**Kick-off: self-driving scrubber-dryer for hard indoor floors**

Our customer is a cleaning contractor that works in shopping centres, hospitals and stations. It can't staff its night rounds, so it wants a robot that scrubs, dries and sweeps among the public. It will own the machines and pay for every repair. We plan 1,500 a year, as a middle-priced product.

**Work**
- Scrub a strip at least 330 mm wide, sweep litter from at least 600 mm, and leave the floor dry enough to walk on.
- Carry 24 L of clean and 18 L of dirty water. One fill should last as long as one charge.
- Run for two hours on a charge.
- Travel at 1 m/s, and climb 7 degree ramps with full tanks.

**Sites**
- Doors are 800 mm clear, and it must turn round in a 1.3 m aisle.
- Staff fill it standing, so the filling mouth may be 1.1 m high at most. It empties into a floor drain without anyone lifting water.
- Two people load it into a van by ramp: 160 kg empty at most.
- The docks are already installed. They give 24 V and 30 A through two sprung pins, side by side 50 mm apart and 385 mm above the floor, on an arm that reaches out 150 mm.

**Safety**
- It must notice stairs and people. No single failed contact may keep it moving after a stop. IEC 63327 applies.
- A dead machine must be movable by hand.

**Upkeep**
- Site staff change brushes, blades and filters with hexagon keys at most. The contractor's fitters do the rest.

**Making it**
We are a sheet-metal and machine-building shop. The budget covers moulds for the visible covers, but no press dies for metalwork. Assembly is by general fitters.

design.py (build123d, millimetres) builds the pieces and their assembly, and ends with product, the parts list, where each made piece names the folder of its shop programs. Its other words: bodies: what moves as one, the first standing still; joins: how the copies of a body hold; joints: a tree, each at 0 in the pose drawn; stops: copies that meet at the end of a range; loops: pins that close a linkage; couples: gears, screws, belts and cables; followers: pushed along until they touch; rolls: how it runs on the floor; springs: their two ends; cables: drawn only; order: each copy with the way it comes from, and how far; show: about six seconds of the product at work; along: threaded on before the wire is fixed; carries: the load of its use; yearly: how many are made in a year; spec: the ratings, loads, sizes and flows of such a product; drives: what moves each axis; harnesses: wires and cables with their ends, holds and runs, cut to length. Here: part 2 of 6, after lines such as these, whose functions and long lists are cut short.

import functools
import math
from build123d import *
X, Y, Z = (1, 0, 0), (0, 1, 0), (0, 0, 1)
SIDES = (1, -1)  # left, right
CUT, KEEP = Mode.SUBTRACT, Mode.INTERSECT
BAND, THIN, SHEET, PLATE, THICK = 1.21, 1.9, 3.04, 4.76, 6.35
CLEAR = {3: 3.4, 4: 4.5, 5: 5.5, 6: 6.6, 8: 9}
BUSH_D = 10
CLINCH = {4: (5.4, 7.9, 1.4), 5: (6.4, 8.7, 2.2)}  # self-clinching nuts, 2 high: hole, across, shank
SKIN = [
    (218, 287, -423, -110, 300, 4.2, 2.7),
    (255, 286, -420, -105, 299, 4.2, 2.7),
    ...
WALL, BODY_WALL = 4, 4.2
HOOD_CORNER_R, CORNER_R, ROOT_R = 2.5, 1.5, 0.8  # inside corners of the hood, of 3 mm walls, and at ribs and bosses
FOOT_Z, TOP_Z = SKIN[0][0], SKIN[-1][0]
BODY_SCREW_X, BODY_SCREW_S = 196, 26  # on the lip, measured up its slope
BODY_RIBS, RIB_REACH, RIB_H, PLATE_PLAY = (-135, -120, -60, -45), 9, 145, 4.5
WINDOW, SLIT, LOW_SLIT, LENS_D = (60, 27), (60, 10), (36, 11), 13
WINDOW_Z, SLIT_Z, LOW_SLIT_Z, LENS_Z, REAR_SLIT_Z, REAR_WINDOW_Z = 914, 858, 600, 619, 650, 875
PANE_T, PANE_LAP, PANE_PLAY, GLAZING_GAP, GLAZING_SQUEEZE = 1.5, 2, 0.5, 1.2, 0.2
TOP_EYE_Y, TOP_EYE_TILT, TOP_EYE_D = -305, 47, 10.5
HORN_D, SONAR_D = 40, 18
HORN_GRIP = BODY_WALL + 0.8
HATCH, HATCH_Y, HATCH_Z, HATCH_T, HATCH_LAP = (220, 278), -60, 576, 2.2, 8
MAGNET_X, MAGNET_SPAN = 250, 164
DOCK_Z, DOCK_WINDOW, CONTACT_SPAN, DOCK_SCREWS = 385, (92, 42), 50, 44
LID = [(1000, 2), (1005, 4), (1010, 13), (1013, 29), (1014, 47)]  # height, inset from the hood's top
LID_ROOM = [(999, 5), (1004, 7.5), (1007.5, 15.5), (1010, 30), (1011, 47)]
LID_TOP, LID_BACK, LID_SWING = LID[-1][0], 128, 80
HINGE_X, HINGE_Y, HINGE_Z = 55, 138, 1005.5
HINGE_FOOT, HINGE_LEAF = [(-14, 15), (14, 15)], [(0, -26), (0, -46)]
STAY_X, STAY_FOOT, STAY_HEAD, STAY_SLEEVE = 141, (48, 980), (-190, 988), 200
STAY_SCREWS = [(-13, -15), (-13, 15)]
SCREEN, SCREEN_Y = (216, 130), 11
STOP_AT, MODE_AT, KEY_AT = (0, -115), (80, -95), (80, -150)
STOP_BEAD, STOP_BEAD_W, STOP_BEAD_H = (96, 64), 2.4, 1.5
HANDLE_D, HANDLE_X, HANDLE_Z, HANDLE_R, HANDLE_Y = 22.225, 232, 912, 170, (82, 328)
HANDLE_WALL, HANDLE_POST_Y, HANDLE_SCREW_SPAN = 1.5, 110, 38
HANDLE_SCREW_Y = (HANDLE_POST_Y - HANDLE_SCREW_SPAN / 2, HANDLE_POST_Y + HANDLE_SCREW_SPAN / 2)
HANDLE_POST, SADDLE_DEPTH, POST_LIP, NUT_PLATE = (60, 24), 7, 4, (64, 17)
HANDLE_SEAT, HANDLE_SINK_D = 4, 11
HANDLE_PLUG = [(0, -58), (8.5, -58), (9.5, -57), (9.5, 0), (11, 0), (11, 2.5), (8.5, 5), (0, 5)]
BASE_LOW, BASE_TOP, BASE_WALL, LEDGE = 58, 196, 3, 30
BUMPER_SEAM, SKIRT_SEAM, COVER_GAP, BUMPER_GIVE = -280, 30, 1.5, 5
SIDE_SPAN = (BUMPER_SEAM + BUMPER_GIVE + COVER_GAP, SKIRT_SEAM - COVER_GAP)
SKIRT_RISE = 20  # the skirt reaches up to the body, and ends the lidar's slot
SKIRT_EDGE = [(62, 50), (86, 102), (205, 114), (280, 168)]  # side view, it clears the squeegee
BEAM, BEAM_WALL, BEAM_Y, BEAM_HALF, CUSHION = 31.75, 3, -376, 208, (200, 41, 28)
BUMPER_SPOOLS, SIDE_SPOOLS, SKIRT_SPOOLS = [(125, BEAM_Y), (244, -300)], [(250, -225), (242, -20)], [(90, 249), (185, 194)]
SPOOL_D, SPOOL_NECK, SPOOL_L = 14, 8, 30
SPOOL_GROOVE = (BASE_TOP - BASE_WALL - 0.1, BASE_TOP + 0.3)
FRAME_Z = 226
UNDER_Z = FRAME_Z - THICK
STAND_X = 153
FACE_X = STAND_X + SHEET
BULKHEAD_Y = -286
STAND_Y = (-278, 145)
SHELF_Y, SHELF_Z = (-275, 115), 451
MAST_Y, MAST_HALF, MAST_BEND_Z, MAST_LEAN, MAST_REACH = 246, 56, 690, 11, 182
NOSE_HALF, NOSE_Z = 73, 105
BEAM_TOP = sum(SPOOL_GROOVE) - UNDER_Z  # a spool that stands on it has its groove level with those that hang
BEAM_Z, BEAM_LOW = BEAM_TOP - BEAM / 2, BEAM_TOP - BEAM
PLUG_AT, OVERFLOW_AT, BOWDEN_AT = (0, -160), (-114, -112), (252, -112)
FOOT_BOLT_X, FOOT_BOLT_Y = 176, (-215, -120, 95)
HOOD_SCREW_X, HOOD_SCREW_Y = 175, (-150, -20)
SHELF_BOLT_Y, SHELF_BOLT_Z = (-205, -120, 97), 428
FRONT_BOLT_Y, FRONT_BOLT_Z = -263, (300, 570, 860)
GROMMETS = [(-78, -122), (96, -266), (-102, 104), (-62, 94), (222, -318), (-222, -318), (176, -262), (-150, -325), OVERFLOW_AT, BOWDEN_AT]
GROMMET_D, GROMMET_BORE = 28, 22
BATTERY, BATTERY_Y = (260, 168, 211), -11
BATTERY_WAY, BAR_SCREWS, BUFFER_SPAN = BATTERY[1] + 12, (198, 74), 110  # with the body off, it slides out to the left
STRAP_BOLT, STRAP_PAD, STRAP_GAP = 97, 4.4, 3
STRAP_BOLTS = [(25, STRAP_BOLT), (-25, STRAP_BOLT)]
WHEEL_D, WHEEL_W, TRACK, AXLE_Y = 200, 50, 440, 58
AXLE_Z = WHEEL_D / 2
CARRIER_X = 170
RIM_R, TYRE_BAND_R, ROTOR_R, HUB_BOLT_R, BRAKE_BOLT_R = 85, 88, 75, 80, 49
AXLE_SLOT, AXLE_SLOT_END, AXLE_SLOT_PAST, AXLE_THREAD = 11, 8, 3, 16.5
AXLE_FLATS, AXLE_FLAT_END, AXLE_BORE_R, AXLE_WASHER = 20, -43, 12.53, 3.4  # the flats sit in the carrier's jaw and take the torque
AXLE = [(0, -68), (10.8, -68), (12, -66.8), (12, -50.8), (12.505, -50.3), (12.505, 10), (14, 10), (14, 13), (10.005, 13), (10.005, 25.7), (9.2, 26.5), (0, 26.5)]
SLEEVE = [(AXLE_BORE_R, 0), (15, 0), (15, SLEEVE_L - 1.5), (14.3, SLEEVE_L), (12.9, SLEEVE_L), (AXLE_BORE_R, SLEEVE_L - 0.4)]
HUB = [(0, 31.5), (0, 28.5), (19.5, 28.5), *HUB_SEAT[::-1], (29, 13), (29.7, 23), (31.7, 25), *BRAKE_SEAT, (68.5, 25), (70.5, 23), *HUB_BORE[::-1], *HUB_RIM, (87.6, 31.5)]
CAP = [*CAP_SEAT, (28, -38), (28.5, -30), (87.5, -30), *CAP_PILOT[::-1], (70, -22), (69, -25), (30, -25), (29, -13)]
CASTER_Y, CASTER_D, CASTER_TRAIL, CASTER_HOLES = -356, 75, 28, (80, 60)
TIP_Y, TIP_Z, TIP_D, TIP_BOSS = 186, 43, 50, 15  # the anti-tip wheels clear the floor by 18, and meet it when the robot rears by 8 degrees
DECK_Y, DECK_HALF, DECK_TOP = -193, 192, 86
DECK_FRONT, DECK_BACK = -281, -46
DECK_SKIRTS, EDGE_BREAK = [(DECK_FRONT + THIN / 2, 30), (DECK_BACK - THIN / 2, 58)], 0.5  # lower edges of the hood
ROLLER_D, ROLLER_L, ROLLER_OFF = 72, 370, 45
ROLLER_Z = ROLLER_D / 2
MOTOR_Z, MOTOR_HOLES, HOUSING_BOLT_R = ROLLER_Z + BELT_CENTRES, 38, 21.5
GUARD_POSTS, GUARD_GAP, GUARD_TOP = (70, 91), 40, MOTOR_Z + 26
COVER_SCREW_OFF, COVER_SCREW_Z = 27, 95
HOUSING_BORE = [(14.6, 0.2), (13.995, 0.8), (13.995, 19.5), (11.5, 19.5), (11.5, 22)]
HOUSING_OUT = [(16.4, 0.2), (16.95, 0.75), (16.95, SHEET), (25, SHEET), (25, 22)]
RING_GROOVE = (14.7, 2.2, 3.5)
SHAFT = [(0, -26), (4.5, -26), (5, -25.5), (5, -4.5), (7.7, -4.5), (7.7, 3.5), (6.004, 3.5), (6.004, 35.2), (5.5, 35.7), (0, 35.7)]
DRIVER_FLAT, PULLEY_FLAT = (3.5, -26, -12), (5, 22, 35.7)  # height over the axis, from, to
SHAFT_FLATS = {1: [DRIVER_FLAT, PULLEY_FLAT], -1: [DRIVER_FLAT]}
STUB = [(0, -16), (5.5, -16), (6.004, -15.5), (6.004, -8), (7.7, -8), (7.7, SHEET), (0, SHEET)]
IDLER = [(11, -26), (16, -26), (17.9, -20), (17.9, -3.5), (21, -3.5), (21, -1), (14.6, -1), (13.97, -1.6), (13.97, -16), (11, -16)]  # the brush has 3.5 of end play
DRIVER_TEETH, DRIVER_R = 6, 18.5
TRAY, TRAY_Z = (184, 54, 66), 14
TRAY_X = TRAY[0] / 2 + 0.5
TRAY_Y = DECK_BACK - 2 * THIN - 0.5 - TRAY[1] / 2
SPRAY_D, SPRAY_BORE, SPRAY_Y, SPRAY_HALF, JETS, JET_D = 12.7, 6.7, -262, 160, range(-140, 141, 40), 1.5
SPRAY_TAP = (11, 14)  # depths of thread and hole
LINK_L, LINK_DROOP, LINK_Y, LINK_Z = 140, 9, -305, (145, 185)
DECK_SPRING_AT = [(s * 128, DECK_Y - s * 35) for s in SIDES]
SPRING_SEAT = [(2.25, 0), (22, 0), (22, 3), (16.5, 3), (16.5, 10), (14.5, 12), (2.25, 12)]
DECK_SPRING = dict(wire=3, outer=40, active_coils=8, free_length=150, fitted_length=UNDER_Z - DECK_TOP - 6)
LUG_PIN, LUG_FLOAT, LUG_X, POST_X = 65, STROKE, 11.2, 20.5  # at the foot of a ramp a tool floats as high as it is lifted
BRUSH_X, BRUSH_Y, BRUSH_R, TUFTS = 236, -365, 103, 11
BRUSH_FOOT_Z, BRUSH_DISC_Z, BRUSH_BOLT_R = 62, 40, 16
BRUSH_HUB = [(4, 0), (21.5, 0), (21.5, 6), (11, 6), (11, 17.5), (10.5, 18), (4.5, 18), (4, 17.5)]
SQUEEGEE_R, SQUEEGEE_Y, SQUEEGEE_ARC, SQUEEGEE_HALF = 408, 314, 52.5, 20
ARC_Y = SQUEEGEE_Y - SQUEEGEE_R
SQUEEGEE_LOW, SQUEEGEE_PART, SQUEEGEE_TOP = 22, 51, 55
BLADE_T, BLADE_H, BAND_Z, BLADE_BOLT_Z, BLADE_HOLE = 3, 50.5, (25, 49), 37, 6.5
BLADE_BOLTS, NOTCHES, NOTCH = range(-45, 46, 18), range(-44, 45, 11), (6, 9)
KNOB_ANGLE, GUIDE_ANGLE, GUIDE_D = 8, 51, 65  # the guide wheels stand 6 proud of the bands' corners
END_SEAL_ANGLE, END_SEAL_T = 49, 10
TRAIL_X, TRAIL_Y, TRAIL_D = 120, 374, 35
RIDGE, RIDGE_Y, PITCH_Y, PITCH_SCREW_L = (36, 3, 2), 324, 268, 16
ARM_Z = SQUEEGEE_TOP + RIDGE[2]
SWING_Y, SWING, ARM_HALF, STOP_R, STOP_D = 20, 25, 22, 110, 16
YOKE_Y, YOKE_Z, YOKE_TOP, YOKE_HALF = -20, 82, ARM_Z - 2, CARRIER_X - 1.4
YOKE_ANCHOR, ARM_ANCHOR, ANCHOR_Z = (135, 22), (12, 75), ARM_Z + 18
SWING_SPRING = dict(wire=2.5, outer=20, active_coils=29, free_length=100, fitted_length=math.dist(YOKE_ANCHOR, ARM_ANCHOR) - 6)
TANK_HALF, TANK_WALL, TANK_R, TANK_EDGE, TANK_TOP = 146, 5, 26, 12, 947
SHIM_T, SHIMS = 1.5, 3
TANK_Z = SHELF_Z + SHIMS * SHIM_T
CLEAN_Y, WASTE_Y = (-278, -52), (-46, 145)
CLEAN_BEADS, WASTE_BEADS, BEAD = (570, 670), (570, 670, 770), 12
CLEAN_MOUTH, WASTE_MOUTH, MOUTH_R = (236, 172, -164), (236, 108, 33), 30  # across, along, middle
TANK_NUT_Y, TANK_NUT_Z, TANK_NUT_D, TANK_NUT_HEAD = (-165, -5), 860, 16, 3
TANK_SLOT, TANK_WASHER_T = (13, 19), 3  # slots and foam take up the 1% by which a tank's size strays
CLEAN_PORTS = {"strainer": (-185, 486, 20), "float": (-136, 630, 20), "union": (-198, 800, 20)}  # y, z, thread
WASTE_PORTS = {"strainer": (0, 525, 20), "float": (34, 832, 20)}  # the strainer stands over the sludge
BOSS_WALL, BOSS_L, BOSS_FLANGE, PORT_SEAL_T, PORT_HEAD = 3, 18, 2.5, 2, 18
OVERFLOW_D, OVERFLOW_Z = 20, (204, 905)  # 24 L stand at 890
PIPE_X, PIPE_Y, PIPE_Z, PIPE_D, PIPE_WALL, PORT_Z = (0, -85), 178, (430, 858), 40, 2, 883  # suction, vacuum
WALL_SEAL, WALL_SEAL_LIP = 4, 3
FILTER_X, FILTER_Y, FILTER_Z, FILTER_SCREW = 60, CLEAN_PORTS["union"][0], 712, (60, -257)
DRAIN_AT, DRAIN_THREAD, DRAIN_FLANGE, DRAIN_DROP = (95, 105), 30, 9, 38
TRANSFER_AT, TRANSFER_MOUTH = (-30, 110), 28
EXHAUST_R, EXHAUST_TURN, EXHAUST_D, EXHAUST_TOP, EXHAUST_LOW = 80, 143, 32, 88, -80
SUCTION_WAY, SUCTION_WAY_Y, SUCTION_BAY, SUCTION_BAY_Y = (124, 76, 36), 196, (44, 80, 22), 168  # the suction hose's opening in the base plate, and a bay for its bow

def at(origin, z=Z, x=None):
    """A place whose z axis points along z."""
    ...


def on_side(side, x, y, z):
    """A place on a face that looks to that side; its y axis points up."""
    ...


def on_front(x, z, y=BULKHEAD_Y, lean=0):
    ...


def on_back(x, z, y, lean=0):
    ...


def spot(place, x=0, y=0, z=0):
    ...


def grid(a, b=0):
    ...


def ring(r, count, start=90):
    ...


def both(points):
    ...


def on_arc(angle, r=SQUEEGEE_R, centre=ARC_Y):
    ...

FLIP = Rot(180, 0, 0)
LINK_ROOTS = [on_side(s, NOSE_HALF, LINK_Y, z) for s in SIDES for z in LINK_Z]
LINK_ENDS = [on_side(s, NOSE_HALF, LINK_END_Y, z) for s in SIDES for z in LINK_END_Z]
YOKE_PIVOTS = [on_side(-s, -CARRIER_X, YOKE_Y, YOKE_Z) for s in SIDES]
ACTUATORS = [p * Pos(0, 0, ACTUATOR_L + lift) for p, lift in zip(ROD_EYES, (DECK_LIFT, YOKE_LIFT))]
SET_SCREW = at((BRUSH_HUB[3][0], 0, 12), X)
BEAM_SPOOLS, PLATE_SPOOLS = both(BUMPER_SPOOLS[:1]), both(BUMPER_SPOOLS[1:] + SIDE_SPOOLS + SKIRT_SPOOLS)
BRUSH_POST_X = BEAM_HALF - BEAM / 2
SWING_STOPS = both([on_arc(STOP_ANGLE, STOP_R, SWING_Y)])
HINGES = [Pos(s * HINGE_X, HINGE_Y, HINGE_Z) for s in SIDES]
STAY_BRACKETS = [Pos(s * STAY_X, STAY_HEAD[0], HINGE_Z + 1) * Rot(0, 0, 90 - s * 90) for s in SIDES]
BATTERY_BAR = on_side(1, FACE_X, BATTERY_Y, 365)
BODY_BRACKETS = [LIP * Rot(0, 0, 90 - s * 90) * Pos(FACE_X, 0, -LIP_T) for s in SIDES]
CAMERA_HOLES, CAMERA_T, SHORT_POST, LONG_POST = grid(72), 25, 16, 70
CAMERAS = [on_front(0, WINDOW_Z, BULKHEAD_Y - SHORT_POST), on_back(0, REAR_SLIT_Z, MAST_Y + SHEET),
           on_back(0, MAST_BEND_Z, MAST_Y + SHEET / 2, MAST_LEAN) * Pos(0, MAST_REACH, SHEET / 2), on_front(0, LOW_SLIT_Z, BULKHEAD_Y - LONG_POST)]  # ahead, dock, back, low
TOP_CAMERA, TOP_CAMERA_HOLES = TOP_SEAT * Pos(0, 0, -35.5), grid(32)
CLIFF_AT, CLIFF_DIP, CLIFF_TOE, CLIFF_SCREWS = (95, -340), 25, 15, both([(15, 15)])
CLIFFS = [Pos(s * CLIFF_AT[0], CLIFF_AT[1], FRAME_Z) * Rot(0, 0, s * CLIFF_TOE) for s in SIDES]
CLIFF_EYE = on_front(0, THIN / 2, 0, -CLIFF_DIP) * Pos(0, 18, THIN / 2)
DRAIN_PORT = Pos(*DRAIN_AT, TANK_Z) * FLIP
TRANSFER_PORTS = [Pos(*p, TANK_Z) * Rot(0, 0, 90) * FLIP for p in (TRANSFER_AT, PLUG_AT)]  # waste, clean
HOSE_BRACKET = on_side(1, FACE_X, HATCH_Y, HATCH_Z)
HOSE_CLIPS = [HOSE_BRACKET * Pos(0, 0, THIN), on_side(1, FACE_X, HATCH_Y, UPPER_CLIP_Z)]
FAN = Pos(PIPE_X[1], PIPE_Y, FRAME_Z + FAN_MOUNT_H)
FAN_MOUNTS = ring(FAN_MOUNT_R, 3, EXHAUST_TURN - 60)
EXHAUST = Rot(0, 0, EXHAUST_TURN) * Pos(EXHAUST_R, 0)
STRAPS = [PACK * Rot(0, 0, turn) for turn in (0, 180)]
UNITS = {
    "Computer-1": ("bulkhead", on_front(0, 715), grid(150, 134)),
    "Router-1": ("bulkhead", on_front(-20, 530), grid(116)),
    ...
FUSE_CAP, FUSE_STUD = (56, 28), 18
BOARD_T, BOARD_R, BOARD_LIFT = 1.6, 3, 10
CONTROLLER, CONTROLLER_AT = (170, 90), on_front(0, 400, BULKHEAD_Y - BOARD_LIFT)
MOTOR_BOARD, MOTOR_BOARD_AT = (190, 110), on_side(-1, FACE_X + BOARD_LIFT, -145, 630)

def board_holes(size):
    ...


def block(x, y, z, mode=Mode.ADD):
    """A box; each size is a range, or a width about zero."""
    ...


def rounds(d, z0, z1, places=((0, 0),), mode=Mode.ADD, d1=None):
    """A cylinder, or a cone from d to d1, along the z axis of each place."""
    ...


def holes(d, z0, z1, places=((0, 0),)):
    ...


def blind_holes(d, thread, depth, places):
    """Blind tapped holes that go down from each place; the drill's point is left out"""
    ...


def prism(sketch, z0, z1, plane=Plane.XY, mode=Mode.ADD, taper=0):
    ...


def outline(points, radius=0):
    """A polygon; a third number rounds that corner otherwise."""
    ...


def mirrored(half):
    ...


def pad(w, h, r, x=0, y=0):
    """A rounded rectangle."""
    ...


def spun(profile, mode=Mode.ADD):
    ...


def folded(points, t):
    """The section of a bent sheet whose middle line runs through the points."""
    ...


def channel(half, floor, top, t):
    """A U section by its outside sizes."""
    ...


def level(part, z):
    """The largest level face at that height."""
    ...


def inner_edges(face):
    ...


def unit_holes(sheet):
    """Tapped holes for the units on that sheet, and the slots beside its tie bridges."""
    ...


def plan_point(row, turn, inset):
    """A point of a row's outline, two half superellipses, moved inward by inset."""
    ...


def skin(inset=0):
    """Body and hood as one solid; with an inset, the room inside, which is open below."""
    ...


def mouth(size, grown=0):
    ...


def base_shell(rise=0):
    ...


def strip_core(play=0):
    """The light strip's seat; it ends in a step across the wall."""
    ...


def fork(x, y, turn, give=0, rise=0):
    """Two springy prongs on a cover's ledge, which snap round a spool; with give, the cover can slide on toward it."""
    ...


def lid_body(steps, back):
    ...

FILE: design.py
def make_lid():
    bosses = [h * Pos(*p) for h in HINGES for p in HINGE_LEAF] + [b * Pos(*p, -1) for b in STAY_BRACKETS for p in STAY_SCREWS]
    with BuildPart() as room:
        add(lid_body(LID_ROOM, LID_BACK - 3))
        fillet(room.faces().sort_by(Axis.Y)[-1].edges().sort_by(Axis.Z)[1:], CORNER_R)
    with BuildPart() as lid:
        add(lid_body(LID, LID_BACK))
        add(room.part, mode=CUT)
        for s in SIDES:
            prism(pad(27, 14, 1, s * HINGE_X, LID_BACK), TOP_Z - 1, HINGE_Z + 1.5, mode=CUT, taper=2)
        rounds(8, 1, 6.5, bosses, d1=8.4)
        fillet(inner_edges(level(lid, LID_ROOM[-1][0])), ROOT_R)
        holes(4, 1, 5.8, bosses)
        prism(pad(SCREEN[0] + 1, SCREEN[1] + 1, 4, 0, SCREEN_Y), LID_TOP - 4, LID_TOP, mode=CUT)
        prism(pad(*STOP_BEAD, 16, *STOP_AT), LID_TOP, LID_TOP + STOP_BEAD_H, taper=15)
        prism(pad(*[size - 2 * STOP_BEAD_W for size in STOP_BEAD], 16 - STOP_BEAD_W, *STOP_AT), LID_TOP, LID_TOP + STOP_BEAD_H, mode=CUT, taper=-15)
        holes(22.3, LID_TOP - 4, LID_TOP, [STOP_AT])  # IEC 60947-5-1 panel hole
        holes(16.2, LID_TOP - 4, LID_TOP, [MODE_AT, KEY_AT])
    return lid.part


def make_hatch():
    bosses = [on_side(1, MAGNET_X, HATCH_Y + y, HATCH_Z) for y, _ in grid(MAGNET_SPAN)]
    with BuildPart() as posts:
        rounds(13, 0, 24, bosses, d1=14)
        add(skin(1), mode=KEEP)
    with BuildPart() as hollows:
        rounds(9.2, 0, 24, bosses, d1=8.4)
        add(skin(HATCH_T + 0.2), mode=KEEP)
    with BuildPart() as hatch:
        prism(pad(HATCH[0] - 2, HATCH[1] - 2, 15, HATCH_Y, HATCH_Z), 235, 300, Plane.YZ)
        add(skin(), mode=KEEP)
        add(skin(HATCH_T), mode=CUT)
        add(posts.part)
        add(hollows.part, mode=CUT)
        holes(10.1, 0, 3, bosses)
    return hatch.part


def make_bumper(seat=True):
    """A push anywhere on it slides it back on its spools into the air cushion; this give is no joint"""
    with BuildPart() as bumper:
        add(base_shell())
        block(700, (BUMPER_SEAM, 400), (0, 300), CUT)
        for x, y in both(BUMPER_SPOOLS):
            fork(x, y, 0, BUMPER_GIVE)
        for x, y in both(BUMPER_SPOOLS[1:]):
            block((x, x * 1.08), (y - 30, y - 20), (BASE_TOP - BASE_WALL, BASE_TOP))
        if seat:
            add(strip_core(), mode=CUT)
    return bumper.part


def make_left_cover():
    with BuildPart() as cover:
        add(base_shell())
        block((0, 400), SIDE_SPAN, (0, 300), KEEP)
        for x, y in SIDE_SPOOLS:
            fork(x, y, 90)
    return cover.part


def make_right_cover():
    left = make_left_cover()
    with BuildPart() as cover:
        mirror(left, Plane.YZ)
    return cover.part


def skirt_relief(lift=0):
    with BuildPart(mode=Mode.PRIVATE) as relief:
        prism(Pos(0, lift) * outline([(SKIRT_EDGE[0][0], 0, 0), (*SKIRT_EDGE[0], 0), *SKIRT_EDGE[1:], (400, SKIRT_EDGE[-1][1], 0), (400, 0, 0)], 25), -400, 400, Plane.YZ)
    return relief.part


def make_rear_skirt():
    with BuildPart() as skirt:
        add(base_shell(SKIRT_RISE))
        block(700, (-500, SKIRT_SEAM), (0, 300), CUT)
        add(skirt_relief(), mode=CUT)
        for x, y in both(SKIRT_SPOOLS):
            fork(x, y, 180, rise=SKIRT_RISE)
    return skirt.part


def make_sonar_horn():
    r, bore = HORN_D / 2, SONAR_D / 2 + 0.05
    bead = [(r + 0.04, -HORN_GRIP), (r + 0.35, -HORN_GRIP), (r - 0.3, -7), (r - 1.5, -7)]  # it snaps behind the body's wall
    with BuildPart() as horn:
        spun([(bore, -5), (r - 2, 1.2), (r + 1, 1.2), (r + 2, 0.8), (r + 2, 0.2), (r + 0.04, 0.2), *bead, (r - 1.8, -1.6), (bore + 2.1, -6.4), (bore + 2, -7.5), (bore, -7.5)])
    return horn.part


def pane(w, h, play=PANE_PLAY):
    with BuildPart() as glass:
        prism(pad(w - 2 * play, h - 2 * play, 3 - play), 0, PANE_T)
    return glass.part


def make_window_pane():
    return pane(*WINDOW)


def make_slit_pane():
    return pane(*SLIT)


def make_small_pane():
    return pane(*LOW_SLIT, GLAZING_GAP)


def make_handle():
    with BuildPart() as handle:
        with BuildLine():
            path = FilletPolyline(*mirrored([(HANDLE_X, y) for y in HANDLE_Y]), radius=HANDLE_R)
        with BuildSketch(Plane((HANDLE_X, HANDLE_Y[0]), z_dir=Y)):
            Circle(HANDLE_D / 2)
            Circle(HANDLE_D / 2 - HANDLE_WALL, mode=CUT)
        sweep(path=path)
        holes(CLEAR[6], -260, 260, [at((0, y, 0), X) for y in HANDLE_SCREW_Y])
        holes(HANDLE_SINK_D, 0, HANDLE_D, [on_side(s, HANDLE_X, y, 0) for s in SIDES for y in HANDLE_SCREW_Y])
    return handle.part


HANDLE_POST_L = HANDLE_X - HANDLE_D / 2 - FACE_X - THICK


def post_section():
    """Its saddle holds the tube, and its two lips grip the nut plate."""
    with BuildSketch(mode=Mode.PRIVATE) as section:
        add(outline(mirrored([(HANDLE_POST[1] / 2, HANDLE_POST_L + SADDLE_DEPTH), (HANDLE_POST[1] / 2, -POST_LIP), (NUT_PLATE[1] / 2 + 0.1, -POST_LIP), (NUT_PLATE[1] / 2 + 0.1, 0)])))
        with Locations((0, HANDLE_POST_L)):
            Circle(HANDLE_D / 2 + 0.1, align=(Align.CENTER, Align.MIN), mode=CUT)
    return section.sketch


def make_handle_post():
    with BuildPart() as post:
        prism(post_section(), -HANDLE_POST[0] / 2, HANDLE_POST[0] / 2, Plane.YZ)
        holes(CLEAR[6], 0, HANDLE_POST_L + 1, grid(HANDLE_SCREW_SPAN))
    return post.part


PLUG_CROSS_HOLES = [at((0, 0, HANDLE_Y[0] - y), X) for y in HANDLE_SCREW_Y]


def make_handle_plug():
    """It closes the tube and keeps the screws from crushing it."""
    with BuildPart() as plug:
        spun(HANDLE_PLUG)
        holes(CLEAR[6], -HANDLE_D, HANDLE_SEAT, PLUG_CROSS_HOLES)
        holes(HANDLE_SINK_D, HANDLE_SEAT, HANDLE_D, PLUG_CROSS_HOLES)
    return plug.part


def make_nut_plate():
    with BuildPart() as plate:
        prism(pad(*NUT_PLATE, 2), 0, THICK)
        holes(6, 0, THICK, grid(HANDLE_SCREW_SPAN))
    return plate.part


SPOOL_GROOVES = [[z + rise - UNDER_Z for z in SPOOL_GROOVE] for rise in (0, SKIRT_RISE)]
SPOOL = [(SPOOL_D / 2 - 0.8, -SPOOL_L), (SPOOL_D / 2, 0.8 - SPOOL_L), (SPOOL_D / 2, 0)]


def make_cover_spool():
    with BuildPart() as spool:
        spun([(CLEAR[4] / 2, -SPOOL_L), *SPOOL, (CLEAR[4] / 2, 0)])
        for low, high in SPOOL_GROOVES:
            add(make_ring(SPOOL_NECK, SPOOL_D, high, low), mode=CUT)
    return spool.part


# ---- Frame

def make_base_plate():
    with BuildPart() as plate:
        with BuildSketch(Plane.XY.offset(UNDER_Z)):
            with BuildLine():
                for turn in range(0, 360, 15):
                    ThreePointArc(*[plan_point(SKIN[0], turn + 7.5 * k, BODY_WALL + PLATE_PLAY - 0.2 * (k == 0)) for k in (-1, 0, 1)])
            make_face()
        extrude(amount=THICK)
        through = UNDER_Z, FRAME_Z
        prism(pad(*SUCTION_WAY, PIPE_X[0], SUCTION_WAY_Y), *through, mode=CUT)
        prism(pad(*SUCTION_BAY, PIPE_X[0], SUCTION_BAY_Y), *through, mode=CUT)
        holes(EXHAUST_D + 4, *through, [spot(FAN * EXHAUST)[:2]])
        for place in ACTUATORS:
            prism(pad(39, 84, 8, place.position.X, place.position.Y + 17), *through, mode=CUT)
        for unit, d in (("Lidar-1", 54), ("Main switch-1", 38), ("Loudspeaker-1", 50)):
            holes(d, -THICK, 0, [UNITS[unit][1]])
        prism(pad(FUSE_CAP[0] + 1, FUSE_CAP[1] + 1, 5), -THICK, 0, UNITS["Main fuse-1"][1], CUT)
        for place in CLIFFS:
            prism(pad(12, 34, 6, 0, -50), -THICK, 0, place, CUT)
            holes(4, -THICK, 0, [place * Pos(*p) for p in CLIFF_SCREWS])
        holes(10, *through, BEAM_SPOOLS)  # for the driver
        holes(GROMMET_D, *through, GROMMETS)
        holes(6, *through, both([(FOOT_BOLT_X, y) for y in FOOT_BOLT_Y]) + [spot(strap, *p)[:2] for strap in STRAPS for p in STRAP_BOLTS])
        holes(5, *through, [spot(FAN, *p)[:2] for p in FAN_MOUNTS])
        holes(4, *through, PLATE_SPOOLS + DECK_SPRING_AT)
        unit_holes("base")
    return plate.part


def make_wheel_carrier():
    """Its jaw holds the axle's flats and is open below, so the wheel drops out with its cables; its tail carries an anti-tip wheel."""
    with BuildPart() as jaw:
        prism(pad(2 * AXLE_BORE_R, 2 * (AXLE_BORE_R + 30), 13, AXLE_Y, AXLE_Z - 30), 0, THICK)
        block((AXLE_Y - AXLE_FLATS / 2 - 0.1, AXLE_Y + AXLE_FLATS / 2 + 0.1), 400, (0, THICK), KEEP)
    with BuildPart() as carrier:
        tail = [(TIP_Y - TIP_BOSS, TIP_Z - TIP_BOSS), (TIP_Y + TIP_BOSS, TIP_Z - TIP_BOSS), (TIP_Y + TIP_BOSS, TIP_Z + TIP_BOSS)]
        prism(outline([(-36, UNDER_Z, 0), (-36, 68), (100, 68), *tail, (140, 150), (140, UNDER_Z, 0)], 12), 0, THICK)
        holes(10, 0, THICK, [(TIP_Y, TIP_Z)])
        add(jaw.part, mode=CUT)
        holes(6, 0, THICK, [(YOKE_Y, YOKE_Z)])
        holes(20, 0, THICK, [(FOOT_BOLT_Y[-1], UNDER_Z)])
    return carrier.part


def make_cross_member():
    with BuildPart() as member:
        prism(outline(mirrored([(CARRIER_X - 8, 0), (CARRIER_X, -8), (CARRIER_X, -85), (150, -85, 8), (90, -45, 20)])), 0, THICK)
    return member.part


def make_nose():
    with BuildPart() as nose:
        prism(channel(NOSE_HALF, NOSE_Z, UNDER_Z, PLATE), 290, 400, Plane.XZ)
        prism(outline([(-410, BEAM_LOW), (BEAM_Y + BEAM / 2, BEAM_LOW), (BEAM_Y + BEAM / 2, BEAM_TOP), (-345, UNDER_Z + 1), (-410, UNDER_Z + 1)]),
              -90, 90, Plane.YZ, CUT)  # the beam's seat and the lidar's view
        holes(CLEAR[8], NOSE_Z, NOSE_Z + PLATE, [(x, CASTER_Y + y) for x, y in grid(*CASTER_HOLES)])
        holes(6, -PLATE, 0, LINK_ROOTS)
    return nose.part


def square_tube(low, high, plane=Plane.XY):
    prism(pad(BEAM, BEAM, 2 * BEAM_WALL), low, high, plane)
    prism(pad(BEAM - 2 * BEAM_WALL, BEAM - 2 * BEAM_WALL, BEAM_WALL), low, high, plane, CUT)


def make_front_beam():
    """It carries side brushes and bumper below the lidar's plane."""
    with BuildPart() as beam:
        square_tube(-BEAM_HALF, BEAM_HALF, Plane.YZ)
        holes(4, 0, BEAM, [(x, 0) for x, _ in BEAM_SPOOLS])
    return beam.part


BRUSH_MOTOR_Z = BRUSH_FOOT_Z + PLATE


def make_brush_post():
    with BuildPart() as post:
        square_tube(BRUSH_MOTOR_Z, BEAM_LOW)
    return post.part


def make_brush_bracket():
    x, y, half = BRUSH_POST_X - BRUSH_X, BEAM_Y - BRUSH_Y, BEAM / 2 + 4
    with BuildPart() as bracket:
        prism(outline([(x - half, y - half), (x + half, y - half), (21, -15, 24), (21, 21, 18), (x - half, 21)], 5), -PLATE / 2, PLATE / 2)
        holes(12.3, -PLATE, PLATE, [(0, 0), (x, y)])  # the motor's pilot, and the post's drain
        holes(CLEAR[4], -PLATE, PLATE, grid(0, 30))
    return bracket.part


def make_cover_strut():
    """It backs a side cover down to its rubbing edge."""
    with BuildPart() as strut:
        prism(outline([(222, UNDER_Z, 0), (260, UNDER_Z, 0), (260, 184), (292, 176), (295, 64), (280, 64)], 4), -SHEET / 2, SHEET / 2)
    return strut.part


def upright(side, sheet):
    middle, top = side * (STAND_X + SHEET / 2), TOP_Z - WALL
    front, back = STAND_Y
    with BuildPart() as wall:
        prism(folded([(side * 188, FRAME_Z + SHEET / 2), (middle, FRAME_Z + SHEET / 2), (middle, top - SHEET / 2), (side * 184, top - SHEET / 2)], SHEET), -back, -front, Plane.XZ)
        prism(outline([(-240, 220, 0), (110, 220, 0), (110, 240, 3), (back, 240), (back, 928), (100, 960), (78, 960), (62, 986), (-5, 986, 0), (-5, 999, 0),
                       (-165, 999, 0), (-165, 960), (-210, 960), (front, 895), (front, 240), (-240, 240, 3)], 8), -200, 200, Plane.YZ, KEEP)
        own = pad(BATTERY_WAY, 2 * (BATTERY[2] + 8), 6, BATTERY_Y, FRAME_Z) if side > 0 else pad(205, 62, 15, 22, 288)
        for window in [pad(110, 62, 15, -175, 288), own, *[pad(*TANK_SLOT, 7, y, TANK_NUT_Z) for y in TANK_NUT_Y]]:
            prism(window, -200, 200, Plane.YZ, CUT)
        holes(CLEAR[6], 220, 240, [(side * FOOT_BOLT_X, y) for y in FOOT_BOLT_Y])
        holes(CLINCH[5][0], top - 5, top, [(side * HOOD_SCREW_X, y) for y in HOOD_SCREW_Y])
        for d, points in ((CLEAR[5], [(y, SHELF_BOLT_Z) for y in SHELF_BOLT_Y]), (CLEAR[6], [(y, HANDLE_Z) for y in HANDLE_SCREW_Y]), (6.2, [STAY_FOOT]),
                          (CLINCH[5][0], [(FRONT_BOLT_Y, z) for z in FRONT_BOLT_Z])):
            holes(d, -SHEET, 0, [on_side(side, FACE_X, *p) for p in points])
        holes(4, -SHEET, 0, [BODY_BRACKETS[side < 0] * on_side(1, 0, y, -24) for y in (-10, 10)])
        if side > 0:
            for y, z, d in [*CLEAN_PORTS.values(), *WASTE_PORTS.values()]:
                holes(d + 22, -SHEET, 0, [on_side(1, FACE_X, y, z)])
            holes(4, -SHEET, 0, [HOSE_BRACKET * Pos(x, 0) for x in (-40, 0, 40)] + HOSE_CLIPS[1:] + [BATTERY_BAR * Pos(*p) for p in grid(*BAR_SCREWS)])
        else:
            holes(3, -BOARD_LIFT - SHEET, 0, [MOTOR_BOARD_AT * Pos(*p) for p in board_holes(MOTOR_BOARD)])
        unit_holes(sheet)
    return wall.part


def make_left_upright():
    return upright(1, "left")


def make_right_upright():
    return upright(-1, "right")


def make_bulkhead():
    middle = BULKHEAD_Y + SHEET / 2
    _, tip_y, tip_z = spot(TOP_CAMERA, 0, 10, -SHEET / 2)
    with BuildPart() as wall:
        prism(channel(FACE_X + SHEET, BULKHEAD_Y, -252, SHEET), 240, 892)
        prism(folded([(middle, 880), (middle, tip_z - (tip_y - middle) * math.tan(math.radians(TOP_EYE_TILT))), (tip_y, tip_z)], SHEET), -52, 52, Plane.YZ)
        holes(CLEAR[5], 0, SHEET, [on_side(s, FACE_X, FRONT_BOLT_Y, z) for s in SIDES for z in FRONT_BOLT_Z])
        holes(4, -SHEET, 0, [on_front(x, z) for x, _ in CAMERA_HOLES for z in (WINDOW_Z, LOW_SLIT_Z)] + [TOP_CAMERA * Pos(*p) for p in TOP_CAMERA_HOLES])
        holes(3, -BOARD_LIFT - SHEET, 0, [CONTROLLER_AT * Pos(*p) for p in board_holes(CONTROLLER)])
        unit_holes("bulkhead")
    return wall.part


def floor_ways(low, high):
    """Openings for what hangs under the tanks."""
    prism(pad(54, 80, 27, DRAIN_AT[0], DRAIN_AT[1] + 13), low, high, mode=CUT)
    prism(pad(64, 80, 24, TRANSFER_AT[0] - 4, TRANSFER_AT[1] + 13), low, high, mode=CUT)
    prism(pad(64, 54, 24, PLUG_AT[0] - 4, PLUG_AT[1]), low, high, mode=CUT)
    holes(2 * OVERFLOW_D, low, high, [OVERFLOW_AT])


def make_tank_shelf():
    with BuildPart() as shelf:
        prism(channel(STAND_X, SHELF_Z, SHELF_Z - 34, SHEET), -SHELF_Y[1], -SHELF_Y[0], Plane.XZ)
        prism(pad(40, BATTERY_WAY, 6, STAND_X, BATTERY_Y), FRAME_Z, SHELF_Z, mode=CUT)
        floor_ways(FRAME_Z, SHELF_Z)
        holes(CLINCH[5][0], -SHEET, 0, [on_side(s, STAND_X, y, SHELF_BOLT_Z) for s in SIDES for y in SHELF_BOLT_Y])
    return shelf.part


def make_rear_mast():
    with BuildPart() as mast:
        prism(channel(MAST_HALF, MAST_Y, MAST_Y + 24, SHEET), FRAME_Z, 620)
        prism(folded([(MAST_Y + SHEET / 2, 600), (MAST_Y + SHEET / 2, MAST_BEND_Z), spot(CAMERAS[2], 0, 13, -SHEET / 2)[1:]], SHEET), -45, 45, Plane.YZ)
        holes(4, -SHEET, 0, [camera * Pos(*p) for camera in CAMERAS[1:3] for p in CAMERA_HOLES])
        holes(4, -SHEET, 0, [on_front(0, 450, MAST_Y)] + [on_front(x, DOCK_Z + z, MAST_Y) for x, z in grid(0, DOCK_SCREWS)])
        prism(pad(76, 26, 12, 0, DOCK_Z), -MAST_Y - 5, -MAST_Y + 1, Plane.XZ, CUT)
        unit_holes("mast")
    return mast.part


def make_body_bracket():
    with BuildPart() as bracket:
        prism(folded([(SHEET / 2, -34), (SHEET / 2, -SHEET / 2), (50, -SHEET / 2)], SHEET), -19, 19, Plane.XZ)
        holes(CLINCH[5][0], -SHEET, 0, [(BODY_SCREW_X - FACE_X, 0)])
        holes(CLEAR[4], 0, SHEET, [on_side(1, 0, y, -24) for y in (-10, 10)])
    return bracket.part


def make_cliff_bracket():
    with BuildPart() as bracket:
        prism(folded([(23, THIN / 2), (0, THIN / 2), spot(CLIFF_EYE, 0, 12, -THIN / 2)[1:]], THIN), -21, 21, Plane.YZ)
        holes(CLEAR[4], 0, THIN, CLIFF_SCREWS)
        holes(12.2, -THIN - 1, 1, [CLIFF_EYE])
    return bracket.part


def make_hose_bracket():
    reach = MAGNET_X - FACE_X - THIN / 2
    with BuildPart() as bracket:
        prism(folded(mirrored([(MAGNET_SPAN / 2 + 10, reach), (60, reach), (60, THIN / 2)]), THIN), -12, 12, Plane.XZ)
        holes(CLEAR[4], 0, THIN, [(-40, 0), (0, 0), (40, 0)])
    return bracket.part


def make_battery_tray():
    with BuildPart() as tray:
        lip = -(BATTERY[0] + THIN) / 2
        prism(folded([(lip, 30), (lip, THIN / 2), (STAND_X - 3, THIN / 2)], THIN), -80, 80, Plane.XZ)
        prism(pad(180, 90, 15), 0, THIN, mode=CUT)
    return tray.part


def make_battery_strap():
    half, top = BATTERY[1] / 2 + 0.5 + THIN / 2, BATTERY[2] + STRAP_GAP + THIN / 2
    with BuildPart() as strap:
        prism(folded([(STRAP_BOLT + 11, -THIN / 2), (half, -THIN / 2), (half, top), (half - 30, top)], THIN), -40, 40, Plane.YZ)
        holes(CLEAR[6], -THIN, 0, STRAP_BOLTS)
    return strap.part


def make_battery_bar():
    with BuildPart() as bar:
        prism(pad(BAR_SCREWS[0] + 14, BAR_SCREWS[1] + 14, 6), 0, SHEET, BATTERY_BAR)
        holes(CLEAR[4], 0, SHEET, [BATTERY_BAR * Pos(*p) for p in grid(*BAR_SCREWS)])
        holes(4, 0, SHEET, [BATTERY_BAR * Pos(*p) for p in grid(BUFFER_SPAN)])
        unit_holes("bar")
    return bar.part


DOCK_BLOCK, DOCK_R, CONTACT_POCKET, CONTACT_HOLE = (96, 56, 30), 6, (30.4, 4), 10.2
CONTACT = [(0, -46), (2.3, -46), (3, -45.3), (3, -26), (5, -26), (5, 0), (15, 0), (15, 9), (13, 11), (0, 11)]  # the washer bears on the shank's end
CONTACT_THREAD, LUG_SEAT, LUG_T = 19, -8.2, 1  # the lug lies between two nuts


def make_dock_block():
    w, h, t = DOCK_BLOCK
    with BuildPart() as holder:
        prism(pad(w, h, DOCK_R), 0, t)
        holes(CONTACT_POCKET[0], t - CONTACT_POCKET[1], t, grid(CONTACT_SPAN))
        holes(CONTACT_HOLE, 0, t, grid(CONTACT_SPAN))
        holes(CLEAR[4], 0, t, grid(0, DOCK_SCREWS))
    return holder.part


def make_dock_contact():
    with BuildPart() as contact:
        spun(CONTACT)
    return contact.part


# ---- Hub drives

def make_wheel_axle():
    with BuildPart() as axle:
        spun(AXLE)
        prism(pad(AXLE_SLOT, 100, AXLE_SLOT, 0, AXLE_SLOT_END - 50), AXLE_SLOT_PAST, -15, Plane.XZ, CUT)  # keyway, and way of the cables
        for s in SIDES:
            block((s * AXLE_FLATS / 2, s * 15), 30, (AXLE[0][1], AXLE_FLAT_END), CUT)
    return axle.part

def make_axle_sleeve():
    with BuildPart() as sleeve:
        spun(SLEEVE)
    return sleeve.part


HUB_TAP = (9, 12)  # depths of thread and hole
HUB_TAPS = [Pos(*p, -25) * FLIP for p in ring(HUB_BOLT_R, 6)]


def make_wheel_hub():
    with BuildPart() as hub:
        spun(HUB)
        blind_holes(4, *HUB_TAP, HUB_TAPS)
        holes(CLEAR[4], 24, 32, ring(BRAKE_BOLT_R, 3))
    return hub.part


def make_hub_cap():
    with BuildPart() as cap:
        spun(CAP)
        holes(CLEAR[4], -31, -24, ring(HUB_BOLT_R, 6))
    return cap.part


# ---- Roller deck

def make_deck_hood(dressed=True):
    top = DECK_TOP - THIN / 2
    front, back = DECK_SKIRTS
    with BuildPart() as hood:
        prism(folded([front, (front[0], top), (back[0], top), back], THIN), -DECK_HALF, DECK_HALF, Plane.YZ)
        if dressed:
            chamfer([edge for _, z in DECK_SKIRTS for edge in level(hood, z).edges().filter_by(Axis.X)], EDGE_BREAK)
        holes(7, top - 2, top + 2, [(x, SPRAY_Y) for x in JETS])
        holes(CLINCH[4][0], top - 2, top + 2, DECK_SPRING_AT)
    return hood.part


def make_tray_rail():
    back, floor = DECK_BACK - 1.5 * THIN, TRAY_Z - THIN / 2
    front = 2 * TRAY_Y - back
    with BuildPart() as rail:
        prism(folded([(front, floor + 11), (front, floor), (back, floor), (back, 78)], THIN), -TRAY[0], TRAY[0], Plane.YZ)
        holes(12, floor - 2, floor + 2, both([(TRAY_X + x, TRAY_Y) for x in (-60, 0, 60)]))
    return rail.part


def tray_mouth():
    """It opens toward the rear roller."""
    return outline(mirrored([(TRAY[0] / 2 - 9, TRAY[2] + 1), (TRAY[0] / 2 - 11, 36)]))


def tray_grips():
    """A notch for a finger in each end."""
    return outline(mirrored([(16, TRAY[2] + 1, 0), (14, TRAY[2] - 18)]), 6)


def make_debris_tray():
    length, width, height = TRAY
    with BuildPart() as tray:
        prism(pad(length, width, 6), height, 0, taper=1)
        fillet(tray.edges().group_by(Axis.Z)[0], 3)
        prism(pad(length - 4, width - 4, 4), height, 2, mode=CUT, taper=1)
        prism(tray_mouth(), 20, 40, Plane.XZ, CUT)
        prism(tray_grips(), -length, length, Plane.YZ, CUT)
        rounds(8, -1.5, 0, d1=11)  # this pip drops into a hole of the rail
        holes(3, 0, 2, [(x, y) for x in range(-70, 71, 20) for y in (-12, 0, 12)])
    return tray.part


def make_deck_side():
    with BuildPart() as side:
        prism(outline([(-6, 13), (68, 13), (88, 32), (88, 110), (76, MOTOR_Z + 31), (14, MOTOR_Z + 31), (4, 106), (-88, 106), (-88, 75), (-6, 75, 20)], 4), 0, SHEET)
        prism(pad(24.4, 80, 13, ROLLER_OFF, MOTOR_Z + 25), 0, SHEET, mode=CUT)
        for x, y in grid(MOTOR_HOLES, MOTOR_HOLES):  # slots to tension the belt
            prism(pad(CLEAR[4], 9, 3, ROLLER_OFF + x, MOTOR_Z + y), 0, SHEET, mode=CUT)
        holes(34.1, 0, SHEET, [(ROLLER_OFF, ROLLER_Z)])
        holes(CLEAR[4], 0, SHEET, [(ROLLER_OFF + x, ROLLER_Z + y) for x, y in ring(HOUSING_BOLT_R, 3)])
        holes(CLEAR[3], 0, SHEET, [(-ROLLER_OFF, COVER_SCREW_Z)])
        holes(CLINCH[5][0], 0, SHEET, [(s * COVER_SCREW_OFF - ROLLER_OFF, COVER_SCREW_Z) for s in SIDES])
        holes(4, 0, SHEET, [(ROLLER_OFF, z) for z in GUARD_POSTS])
    return side.part


def make_end_cover():
    with BuildPart() as cover:
        prism(outline(mirrored([(23, 13), (43, 32), (43, 106)]), 4), 0, SHEET)
        for s in SIDES:
            prism(pad(CLEAR[5], 25.5, 3, s * COVER_SCREW_OFF, COVER_SCREW_Z + 10), 0, SHEET, mode=CUT)
        holes(6, 0, SHEET, [(0, COVER_SCREW_Z)])
        holes(CLEAR[6], 0, SHEET, [(0, ROLLER_Z)])
    return cover.part


def make_belt_guard():
    with BuildPart() as guard:
        prism(channel(34, THIN, 2 - GUARD_GAP, THIN), 6 - GUARD_TOP, -27, Plane.XZ)
        prism(folded([(GUARD_TOP - 11, THIN / 2), (GUARD_TOP, THIN / 2), (GUARD_TOP, 6 - GUARD_GAP)], THIN), -28, 28, Plane.YZ)
        holes(CLEAR[4], 0, THIN, [(0, z) for z in GUARD_POSTS])
    return guard.part


def make_deck_bracket():
    with BuildPart() as bracket:
        prism(channel(NOSE_HALF, DECK_TOP, 176, PLATE), 152, 215, Plane.XZ)
        prism(outline([(-216, 122), (-182, 177), (-216, 177)]), -90, 90, Plane.YZ, CUT)
        holes(6, -PLATE, 0, LINK_ENDS)
    return bracket.part


def make_lift_link():
    with BuildPart() as link:
        prism(pad(LINK_L + 20, 20, 10, LINK_L / 2), 0, PLATE)
        holes(BUSH_D, 0, PLATE, [(0, 0), (LINK_L, 0)])
    return link.part


def make_lift_lug():
    """The actuator's pin lifts at the top of the slot; at work it stands lower, and the tool floats."""
    with BuildPart() as lug:
        prism(outline(mirrored([(17, 0), (13, LUG_PIN + 13, 8)])), 0, PLATE)
        prism(pad(BUSH_D + 0.3, LUG_FLOAT + BUSH_D + 0.1, 6, 0, LUG_PIN - LUG_FLOAT / 2), 0, PLATE, mode=CUT)
    return lug.part


def make_actuator_post():
    heights = [p.position.Z - FRAME_Z for p in ACTUATORS]
    with BuildPart() as post:
        prism(outline(mirrored([(28, 0), (14, max(heights) + 13, 8)])), 0, PLATE)
        holes(8.3, 0, PLATE, [(0, z) for z in heights])
    return post.part


def pin_profile(half):
    """A headed pin through two lugs, with a groove for a DIN 6799 clip."""
    grip = half + PLATE + 0.2
    return [(0, -grip - 3), (6, -grip - 3), (6, -grip), (3.98, -grip), (3.98, grip), (3, grip), (3, grip + 0.75), (3.98, grip + 0.75), (3.98, grip + 2.4), (3.3, grip + 3), (0, grip + 3)]


def make_rod_pin():
    with BuildPart() as pin:
        spun(pin_profile(LUG_X))
    return pin.part


def make_post_pin():
    with BuildPart() as pin:
        spun(pin_profile(POST_X))
    return pin.part


def make_spring_seat():
    with BuildPart() as seat:
        spun(SPRING_SEAT)
    return seat.part


def coil(wire, outer, fitted_length, **_):
    with BuildPart() as spring:
        rounds(outer, 0, fitted_length)
        holes(outer - 2 * wire, 0, fitted_length)
    return spring.part


def make_deck_spring():
    return coil(**DECK_SPRING)


def make_swing_spring():
    return coil(**SWING_SPRING)


def make_bearing_housing():
    with BuildPart() as housing:
        spun(HOUSING_BORE + HOUSING_OUT[::-1])
        holes(2 * RING_GROOVE[0], *RING_GROOVE[1:])
        holes(4, 0, 22, ring(HOUSING_BOLT_R, 3))
    return housing.part


SHAFT_TAP = (11, 14)  # depths of thread and hole
SHAFT_TAPS = [Pos(0, 0, SHAFT[0][1]) * FLIP, Pos(0, 0, SHAFT[-1][1])]


def make_roller_shaft():
    with BuildPart() as shaft:
        spun(SHAFT)
        for side, flats in SHAFT_FLATS.items():
            for height, *span in flats:
                block(20, (side * height, side * 9), tuple(span), CUT)
        blind_holes(4, *SHAFT_TAP, SHAFT_TAPS)
    return shaft.part


def make_roller_driver():
    height, low, high = DRIVER_FLAT
    with BuildPart() as driver:
        rounds(42, -7, -4.5)
        rounds(14.6, -28.5, -7, d1=15.4)
        for k in range(DRIVER_TEETH):
            loft([Rot(0, 0, k * 360 / DRIVER_TEETH) * Pos(0, 0, z) * outline([(6, -w), (r, -w), (r, w), (6, w)])
                  for z, r, w in ((-7, DRIVER_R, 1.5), (-23, DRIVER_R - 0.3, 1.25), (-28, DRIVER_R - 4, 0.9))], ruled=True)
        rounds(10.05, low, -4.5, mode=CUT, d1=10.45)
        for s in SIDES:
            prism(outline([(s * (height + 0.03), low), (s * 5.5, low), (s * 5.5, high - 1), (s * (height + 0.15), high - 1)]), -4, 4, Plane.YZ)
        holes(CLEAR[4], -29, low)
    return driver.part


def make_idler_stub():
    with BuildPart() as stub:
        spun(STUB)
        holes(6, -16, SHEET)
    return stub.part


def make_idler_hub():
    with BuildPart() as hub:
        spun(IDLER)
    return hub.part


SPRAY_TAPS = [on_side(s, SPRAY_HALF, 0, 0) for s in SIDES]


def make_spray_bar():
    with BuildPart() as bar:
        rounds(SPRAY_D, -SPRAY_HALF, SPRAY_HALF, [Rot(0, 90, 0)])
        holes(SPRAY_BORE, -SPRAY_HALF, SPRAY_HALF, [Rot(0, 90, 0)])
        holes(JET_D, -SPRAY_D, 0, [(x, 0) for x in JETS])
        blind_holes(8, *SPRAY_TAP, SPRAY_TAPS)
    return bar.part


def make_brush_hub():
    with BuildPart() as hub:
        spun(BRUSH_HUB)
        holes(4, 0, 6, ring(BRUSH_BOLT_R, 3, 60))
        holes(4, -11, 0, [SET_SCREW])
    return hub.part


# ---- Squeegee

def arc_bar(profile, half_angle=SQUEEGEE_ARC, mode=Mode.ADD):
    """A section (offset from the squeegee's middle line, height) swept along its arc."""
    section = Plane.XZ * outline([(SQUEEGEE_R + p[0], *p[1:]) for p in profile])
    revolve(Pos(0, ARC_Y) * Rot(0, 0, 90 - half_angle) * section, Axis((0, ARC_Y, 0), Z), 2 * half_angle, mode=mode)


def radial(angle, offset=0, z=BLADE_BOLT_Z):
    return Pos(0, ARC_Y, z) * Rot(0, 0, -angle) * on_back(0, 0, SQUEEGEE_R + offset)


SQUEEGEE_TAPS = both([on_arc(KNOB_ANGLE), on_arc(GUIDE_ANGLE)])


def make_squeegee_body(drilled=True):
    half, low, part, top = SQUEEGEE_HALF, SQUEEGEE_LOW, SQUEEGEE_PART, SQUEEGEE_TOP
    with BuildPart() as body:
        arc_bar(mirrored([(half + 3.8, top), (half + 4, part), (half, part), (half - 0.5, low), (half - 3.3, low), (half - 4.3, part)]))
        for s in SIDES:
            prism(outline([(-1 * s, low - 1), (-0.1 * s, part), (-0.3 * s, top + 1), (9 * s, top + 1), (9 * s, low - 1)]), -30, 30, radial(-s * SQUEEGEE_ARC, z=0), CUT)
            prism(pad(38, 96, 5, s * TRAIL_X, TRAIL_Y - 34), part, top, taper=1.5)
            prism(pad(*RIDGE[:2], 1, s * on_arc(KNOB_ANGLE)[0], RIDGE_Y), top, ARM_Z, taper=15)
        prism(outline(mirrored([(12, PITCH_Y - 9, 6), (70, SQUEEGEE_Y - half)])), part, top, taper=1.5)  # the pitch screw's tongue
        rounds(11, top - 13, part, SQUEEGEE_TAPS, d1=12)
        rounds(36, top, top + 20, [(0, SQUEEGEE_Y)], d1=35.2)  # suction port
        rounds(30, part - 3, top + 20, [(0, SQUEEGEE_Y)], CUT, d1=28.4)
        rounds(4.4, top - 13, part, SQUEEGEE_TAPS, CUT, d1=4)
        if drilled:
            holes(6, low, top, SQUEEGEE_TAPS)
            holes(CLEAR[8], part, top, both([(TRAIL_X, TRAIL_Y)]))
            holes(CLEAR[5], -30, 30, [radial(a) for a in BLADE_BOLTS])
    return body.part


# Offset of the inner face from the squeegee's middle line, thickness, lower and upper edge
STRIPS = {
    "inner band": (-SQUEEGEE_HALF - BLADE_T - BAND, BAND, *BAND_Z),
    "inner blade": (-SQUEEGEE_HALF - BLADE_T, BLADE_T, 0, BLADE_H),
    "outer blade": (SQUEEGEE_HALF, BLADE_T, 0, BLADE_H),
    "outer band": (SQUEEGEE_HALF + BLADE_T, BAND, *BAND_Z),
}


def curved_strip(name, notches=()):
    offset, t, low, high = STRIPS[name]
    with BuildPart() as strip:
        arc_bar([(offset, low), (offset + t, low), (offset + t, high), (offset, high)])
        holes(BLADE_HOLE, -30, 30, [radial(a) for a in BLADE_BOLTS])
        for a in notches:
            prism(pad(NOTCH[0], 2 * NOTCH[1], 3), -30, 30, radial(a, z=0), CUT)
    return strip.part


def make_inner_blade():
    return curved_strip("inner blade", NOTCHES)


def make_outer_blade():
    return curved_strip("outer blade")


def make_inner_band():
    return curved_strip("inner band")


def make_outer_band():
    return curved_strip("outer band")


def make_end_seal():
    """It shuts the suction channel between the blades"""
    half = SQUEEGEE_HALF
    with BuildPart() as seal:
        prism(outline(mirrored([(half, 1), (half, SQUEEGEE_LOW), (half - 3.3, SQUEEGEE_LOW), (half - 4.3, SQUEEGEE_PART)])), 0, END_SEAL_T)
    return seal.part


def make_squeegee_arm():
    with BuildPart() as arm:
        prism(outline(mirrored([(ARM_HALF, SWING_Y - 20, 18), (ARM_HALF, 235, 30), (76, 280), (76, RIDGE_Y + 8)]), 8), 0, PLATE)
        prism(pad(52, 100, 26, 0, SQUEEGEE_Y + 24), 0, PLATE, mode=CUT)
        for x, y in both([on_arc(KNOB_ANGLE)]):  # open slots: the squeegee pulls off backward
            prism(pad(CLEAR[6], 46.6, 4, x, y + 20), 0, PLATE, mode=CUT)
        holes(BUSH_D, 0, PLATE, [(0, SWING_Y)])
        holes(5, 0, PLATE, both([ARM_ANCHOR]))
        holes(6, 0, PLATE, [(0, PITCH_Y)])
    return arm.part


def make_squeegee_yoke():
    floor = YOKE_TOP - PLATE
    with BuildPart() as yoke:
        prism(channel(YOKE_HALF, floor, YOKE_Z + 13, PLATE), -12, 36, Plane.XZ)
        prism(outline([(148, 0, 0), (148, 175), (-85, 175), (-100, 90), (-148, 40), (-148, 0, 0)], 10), floor, YOKE_TOP)
        holes(BUSH_D, 0, 9, YOKE_PIVOTS)
        holes(6, floor, YOKE_TOP, [(0, SWING_Y), *SWING_STOPS])
        holes(5, floor, YOKE_TOP, both([YOKE_ANCHOR]))
    return yoke.part


def make_wear_pad():
    with BuildPart() as slider:
        prism(outline(mirrored([(22, SWING_Y - 18), (90, 98), (78, 168)]), 10), 0, ARM_Z - YOKE_TOP)
        holes(8.4, 0, 3, [(0, SWING_Y)])
        holes(CLEAR[6], 0, 3, SWING_STOPS)
    return slider.part


# ---- Tanks

def tank_body(span, beads, inset=0):
    """A tank's outside, or with an inset its inside. Beads all round stiffen the walls."""
    def section(deeper=0):
        d = inset + deeper
        return pad(2 * (TANK_HALF - d), span[1] - span[0] - 2 * d, TANK_R - d, 0, sum(span) / 2)

    floor = BEAD / 2 + inset * math.tan(math.radians(22.5))
    rim = floor + BEAD + 2
    with BuildPart(mode=Mode.PRIVATE) as bead:
        block(400, 800, 2 * rim - 2)
        loft([Pos(0, 0, z) * section(d) for z, d in ((-rim, -2), (-floor, BEAD), (floor, BEAD), (rim, -2))], ruled=True, mode=CUT)
    with BuildPart(mode=Mode.PRIVATE) as tank:
        prism(section(), TANK_Z + inset, TANK_TOP - inset)
        fillet(tank.faces().filter_by(Axis.Z).edges(), TANK_EDGE - inset)
        add([Pos(0, 0, z) * bead.part for z in beads], mode=CUT)
        fillet([edge for z in beads for s in SIDES for edge in tank.edges().filter_by_position(Axis.Z, z + s * floor - 0.1, z + s * floor + 0.1)], 8 + inset)
    return tank.part


def tank(span, beads, opening, ports, nut_y):
    add(tank_body(span, beads))
    add(tank_body(span, beads, TANK_WALL), mode=CUT)
    prism(mouth(opening), TANK_TOP - 8, TANK_TOP, mode=CUT)
    for y, z, d in ports.values():
        holes(d + 2 * BOSS_WALL, -8, 0, [on_side(1, TANK_HALF, y, z)])
    holes(TANK_NUT_D, -8, 0, [on_side(s, TANK_HALF, nut_y, TANK_NUT_Z) for s in SIDES])


def make_clean_tank():
    with BuildPart() as clean:
        tank(CLEAN_Y, CLEAN_BEADS, CLEAN_MOUTH, CLEAN_PORTS, TANK_NUT_Y[0])
        holes(CLEAR[4], TANK_TOP - 8, TANK_TOP, both([FILTER_SCREW]))
        holes(OVERFLOW_D + 2 * WALL_SEAL, TANK_Z, TANK_Z + 8, [OVERFLOW_AT])
        holes(DRAIN_THREAD + 2 * BOSS_WALL, -8, 0, TRANSFER_PORTS[1:])
    return clean.part


def make_waste_tank():
    with BuildPart() as waste:
        tank(WASTE_Y, WASTE_BEADS, WASTE_MOUTH, WASTE_PORTS, TANK_NUT_Y[1])
        holes(PIPE_D + 2 * WALL_SEAL, -8, 0, [on_back(x, PORT_Z, WASTE_Y[1]) for x in PIPE_X])
        holes(DRAIN_THREAD + 2 * BOSS_WALL, -8, 0, [DRAIN_PORT, TRANSFER_PORTS[0]])
    return waste.part


def shim(front, back):
    with BuildPart() as sheet:
        prism(pad(2 * (TANK_HALF - 3), back - front, 8, 0, (front + back) / 2), 0, SHIM_T)
        floor_ways(0, SHIM_T)
    return sheet.part
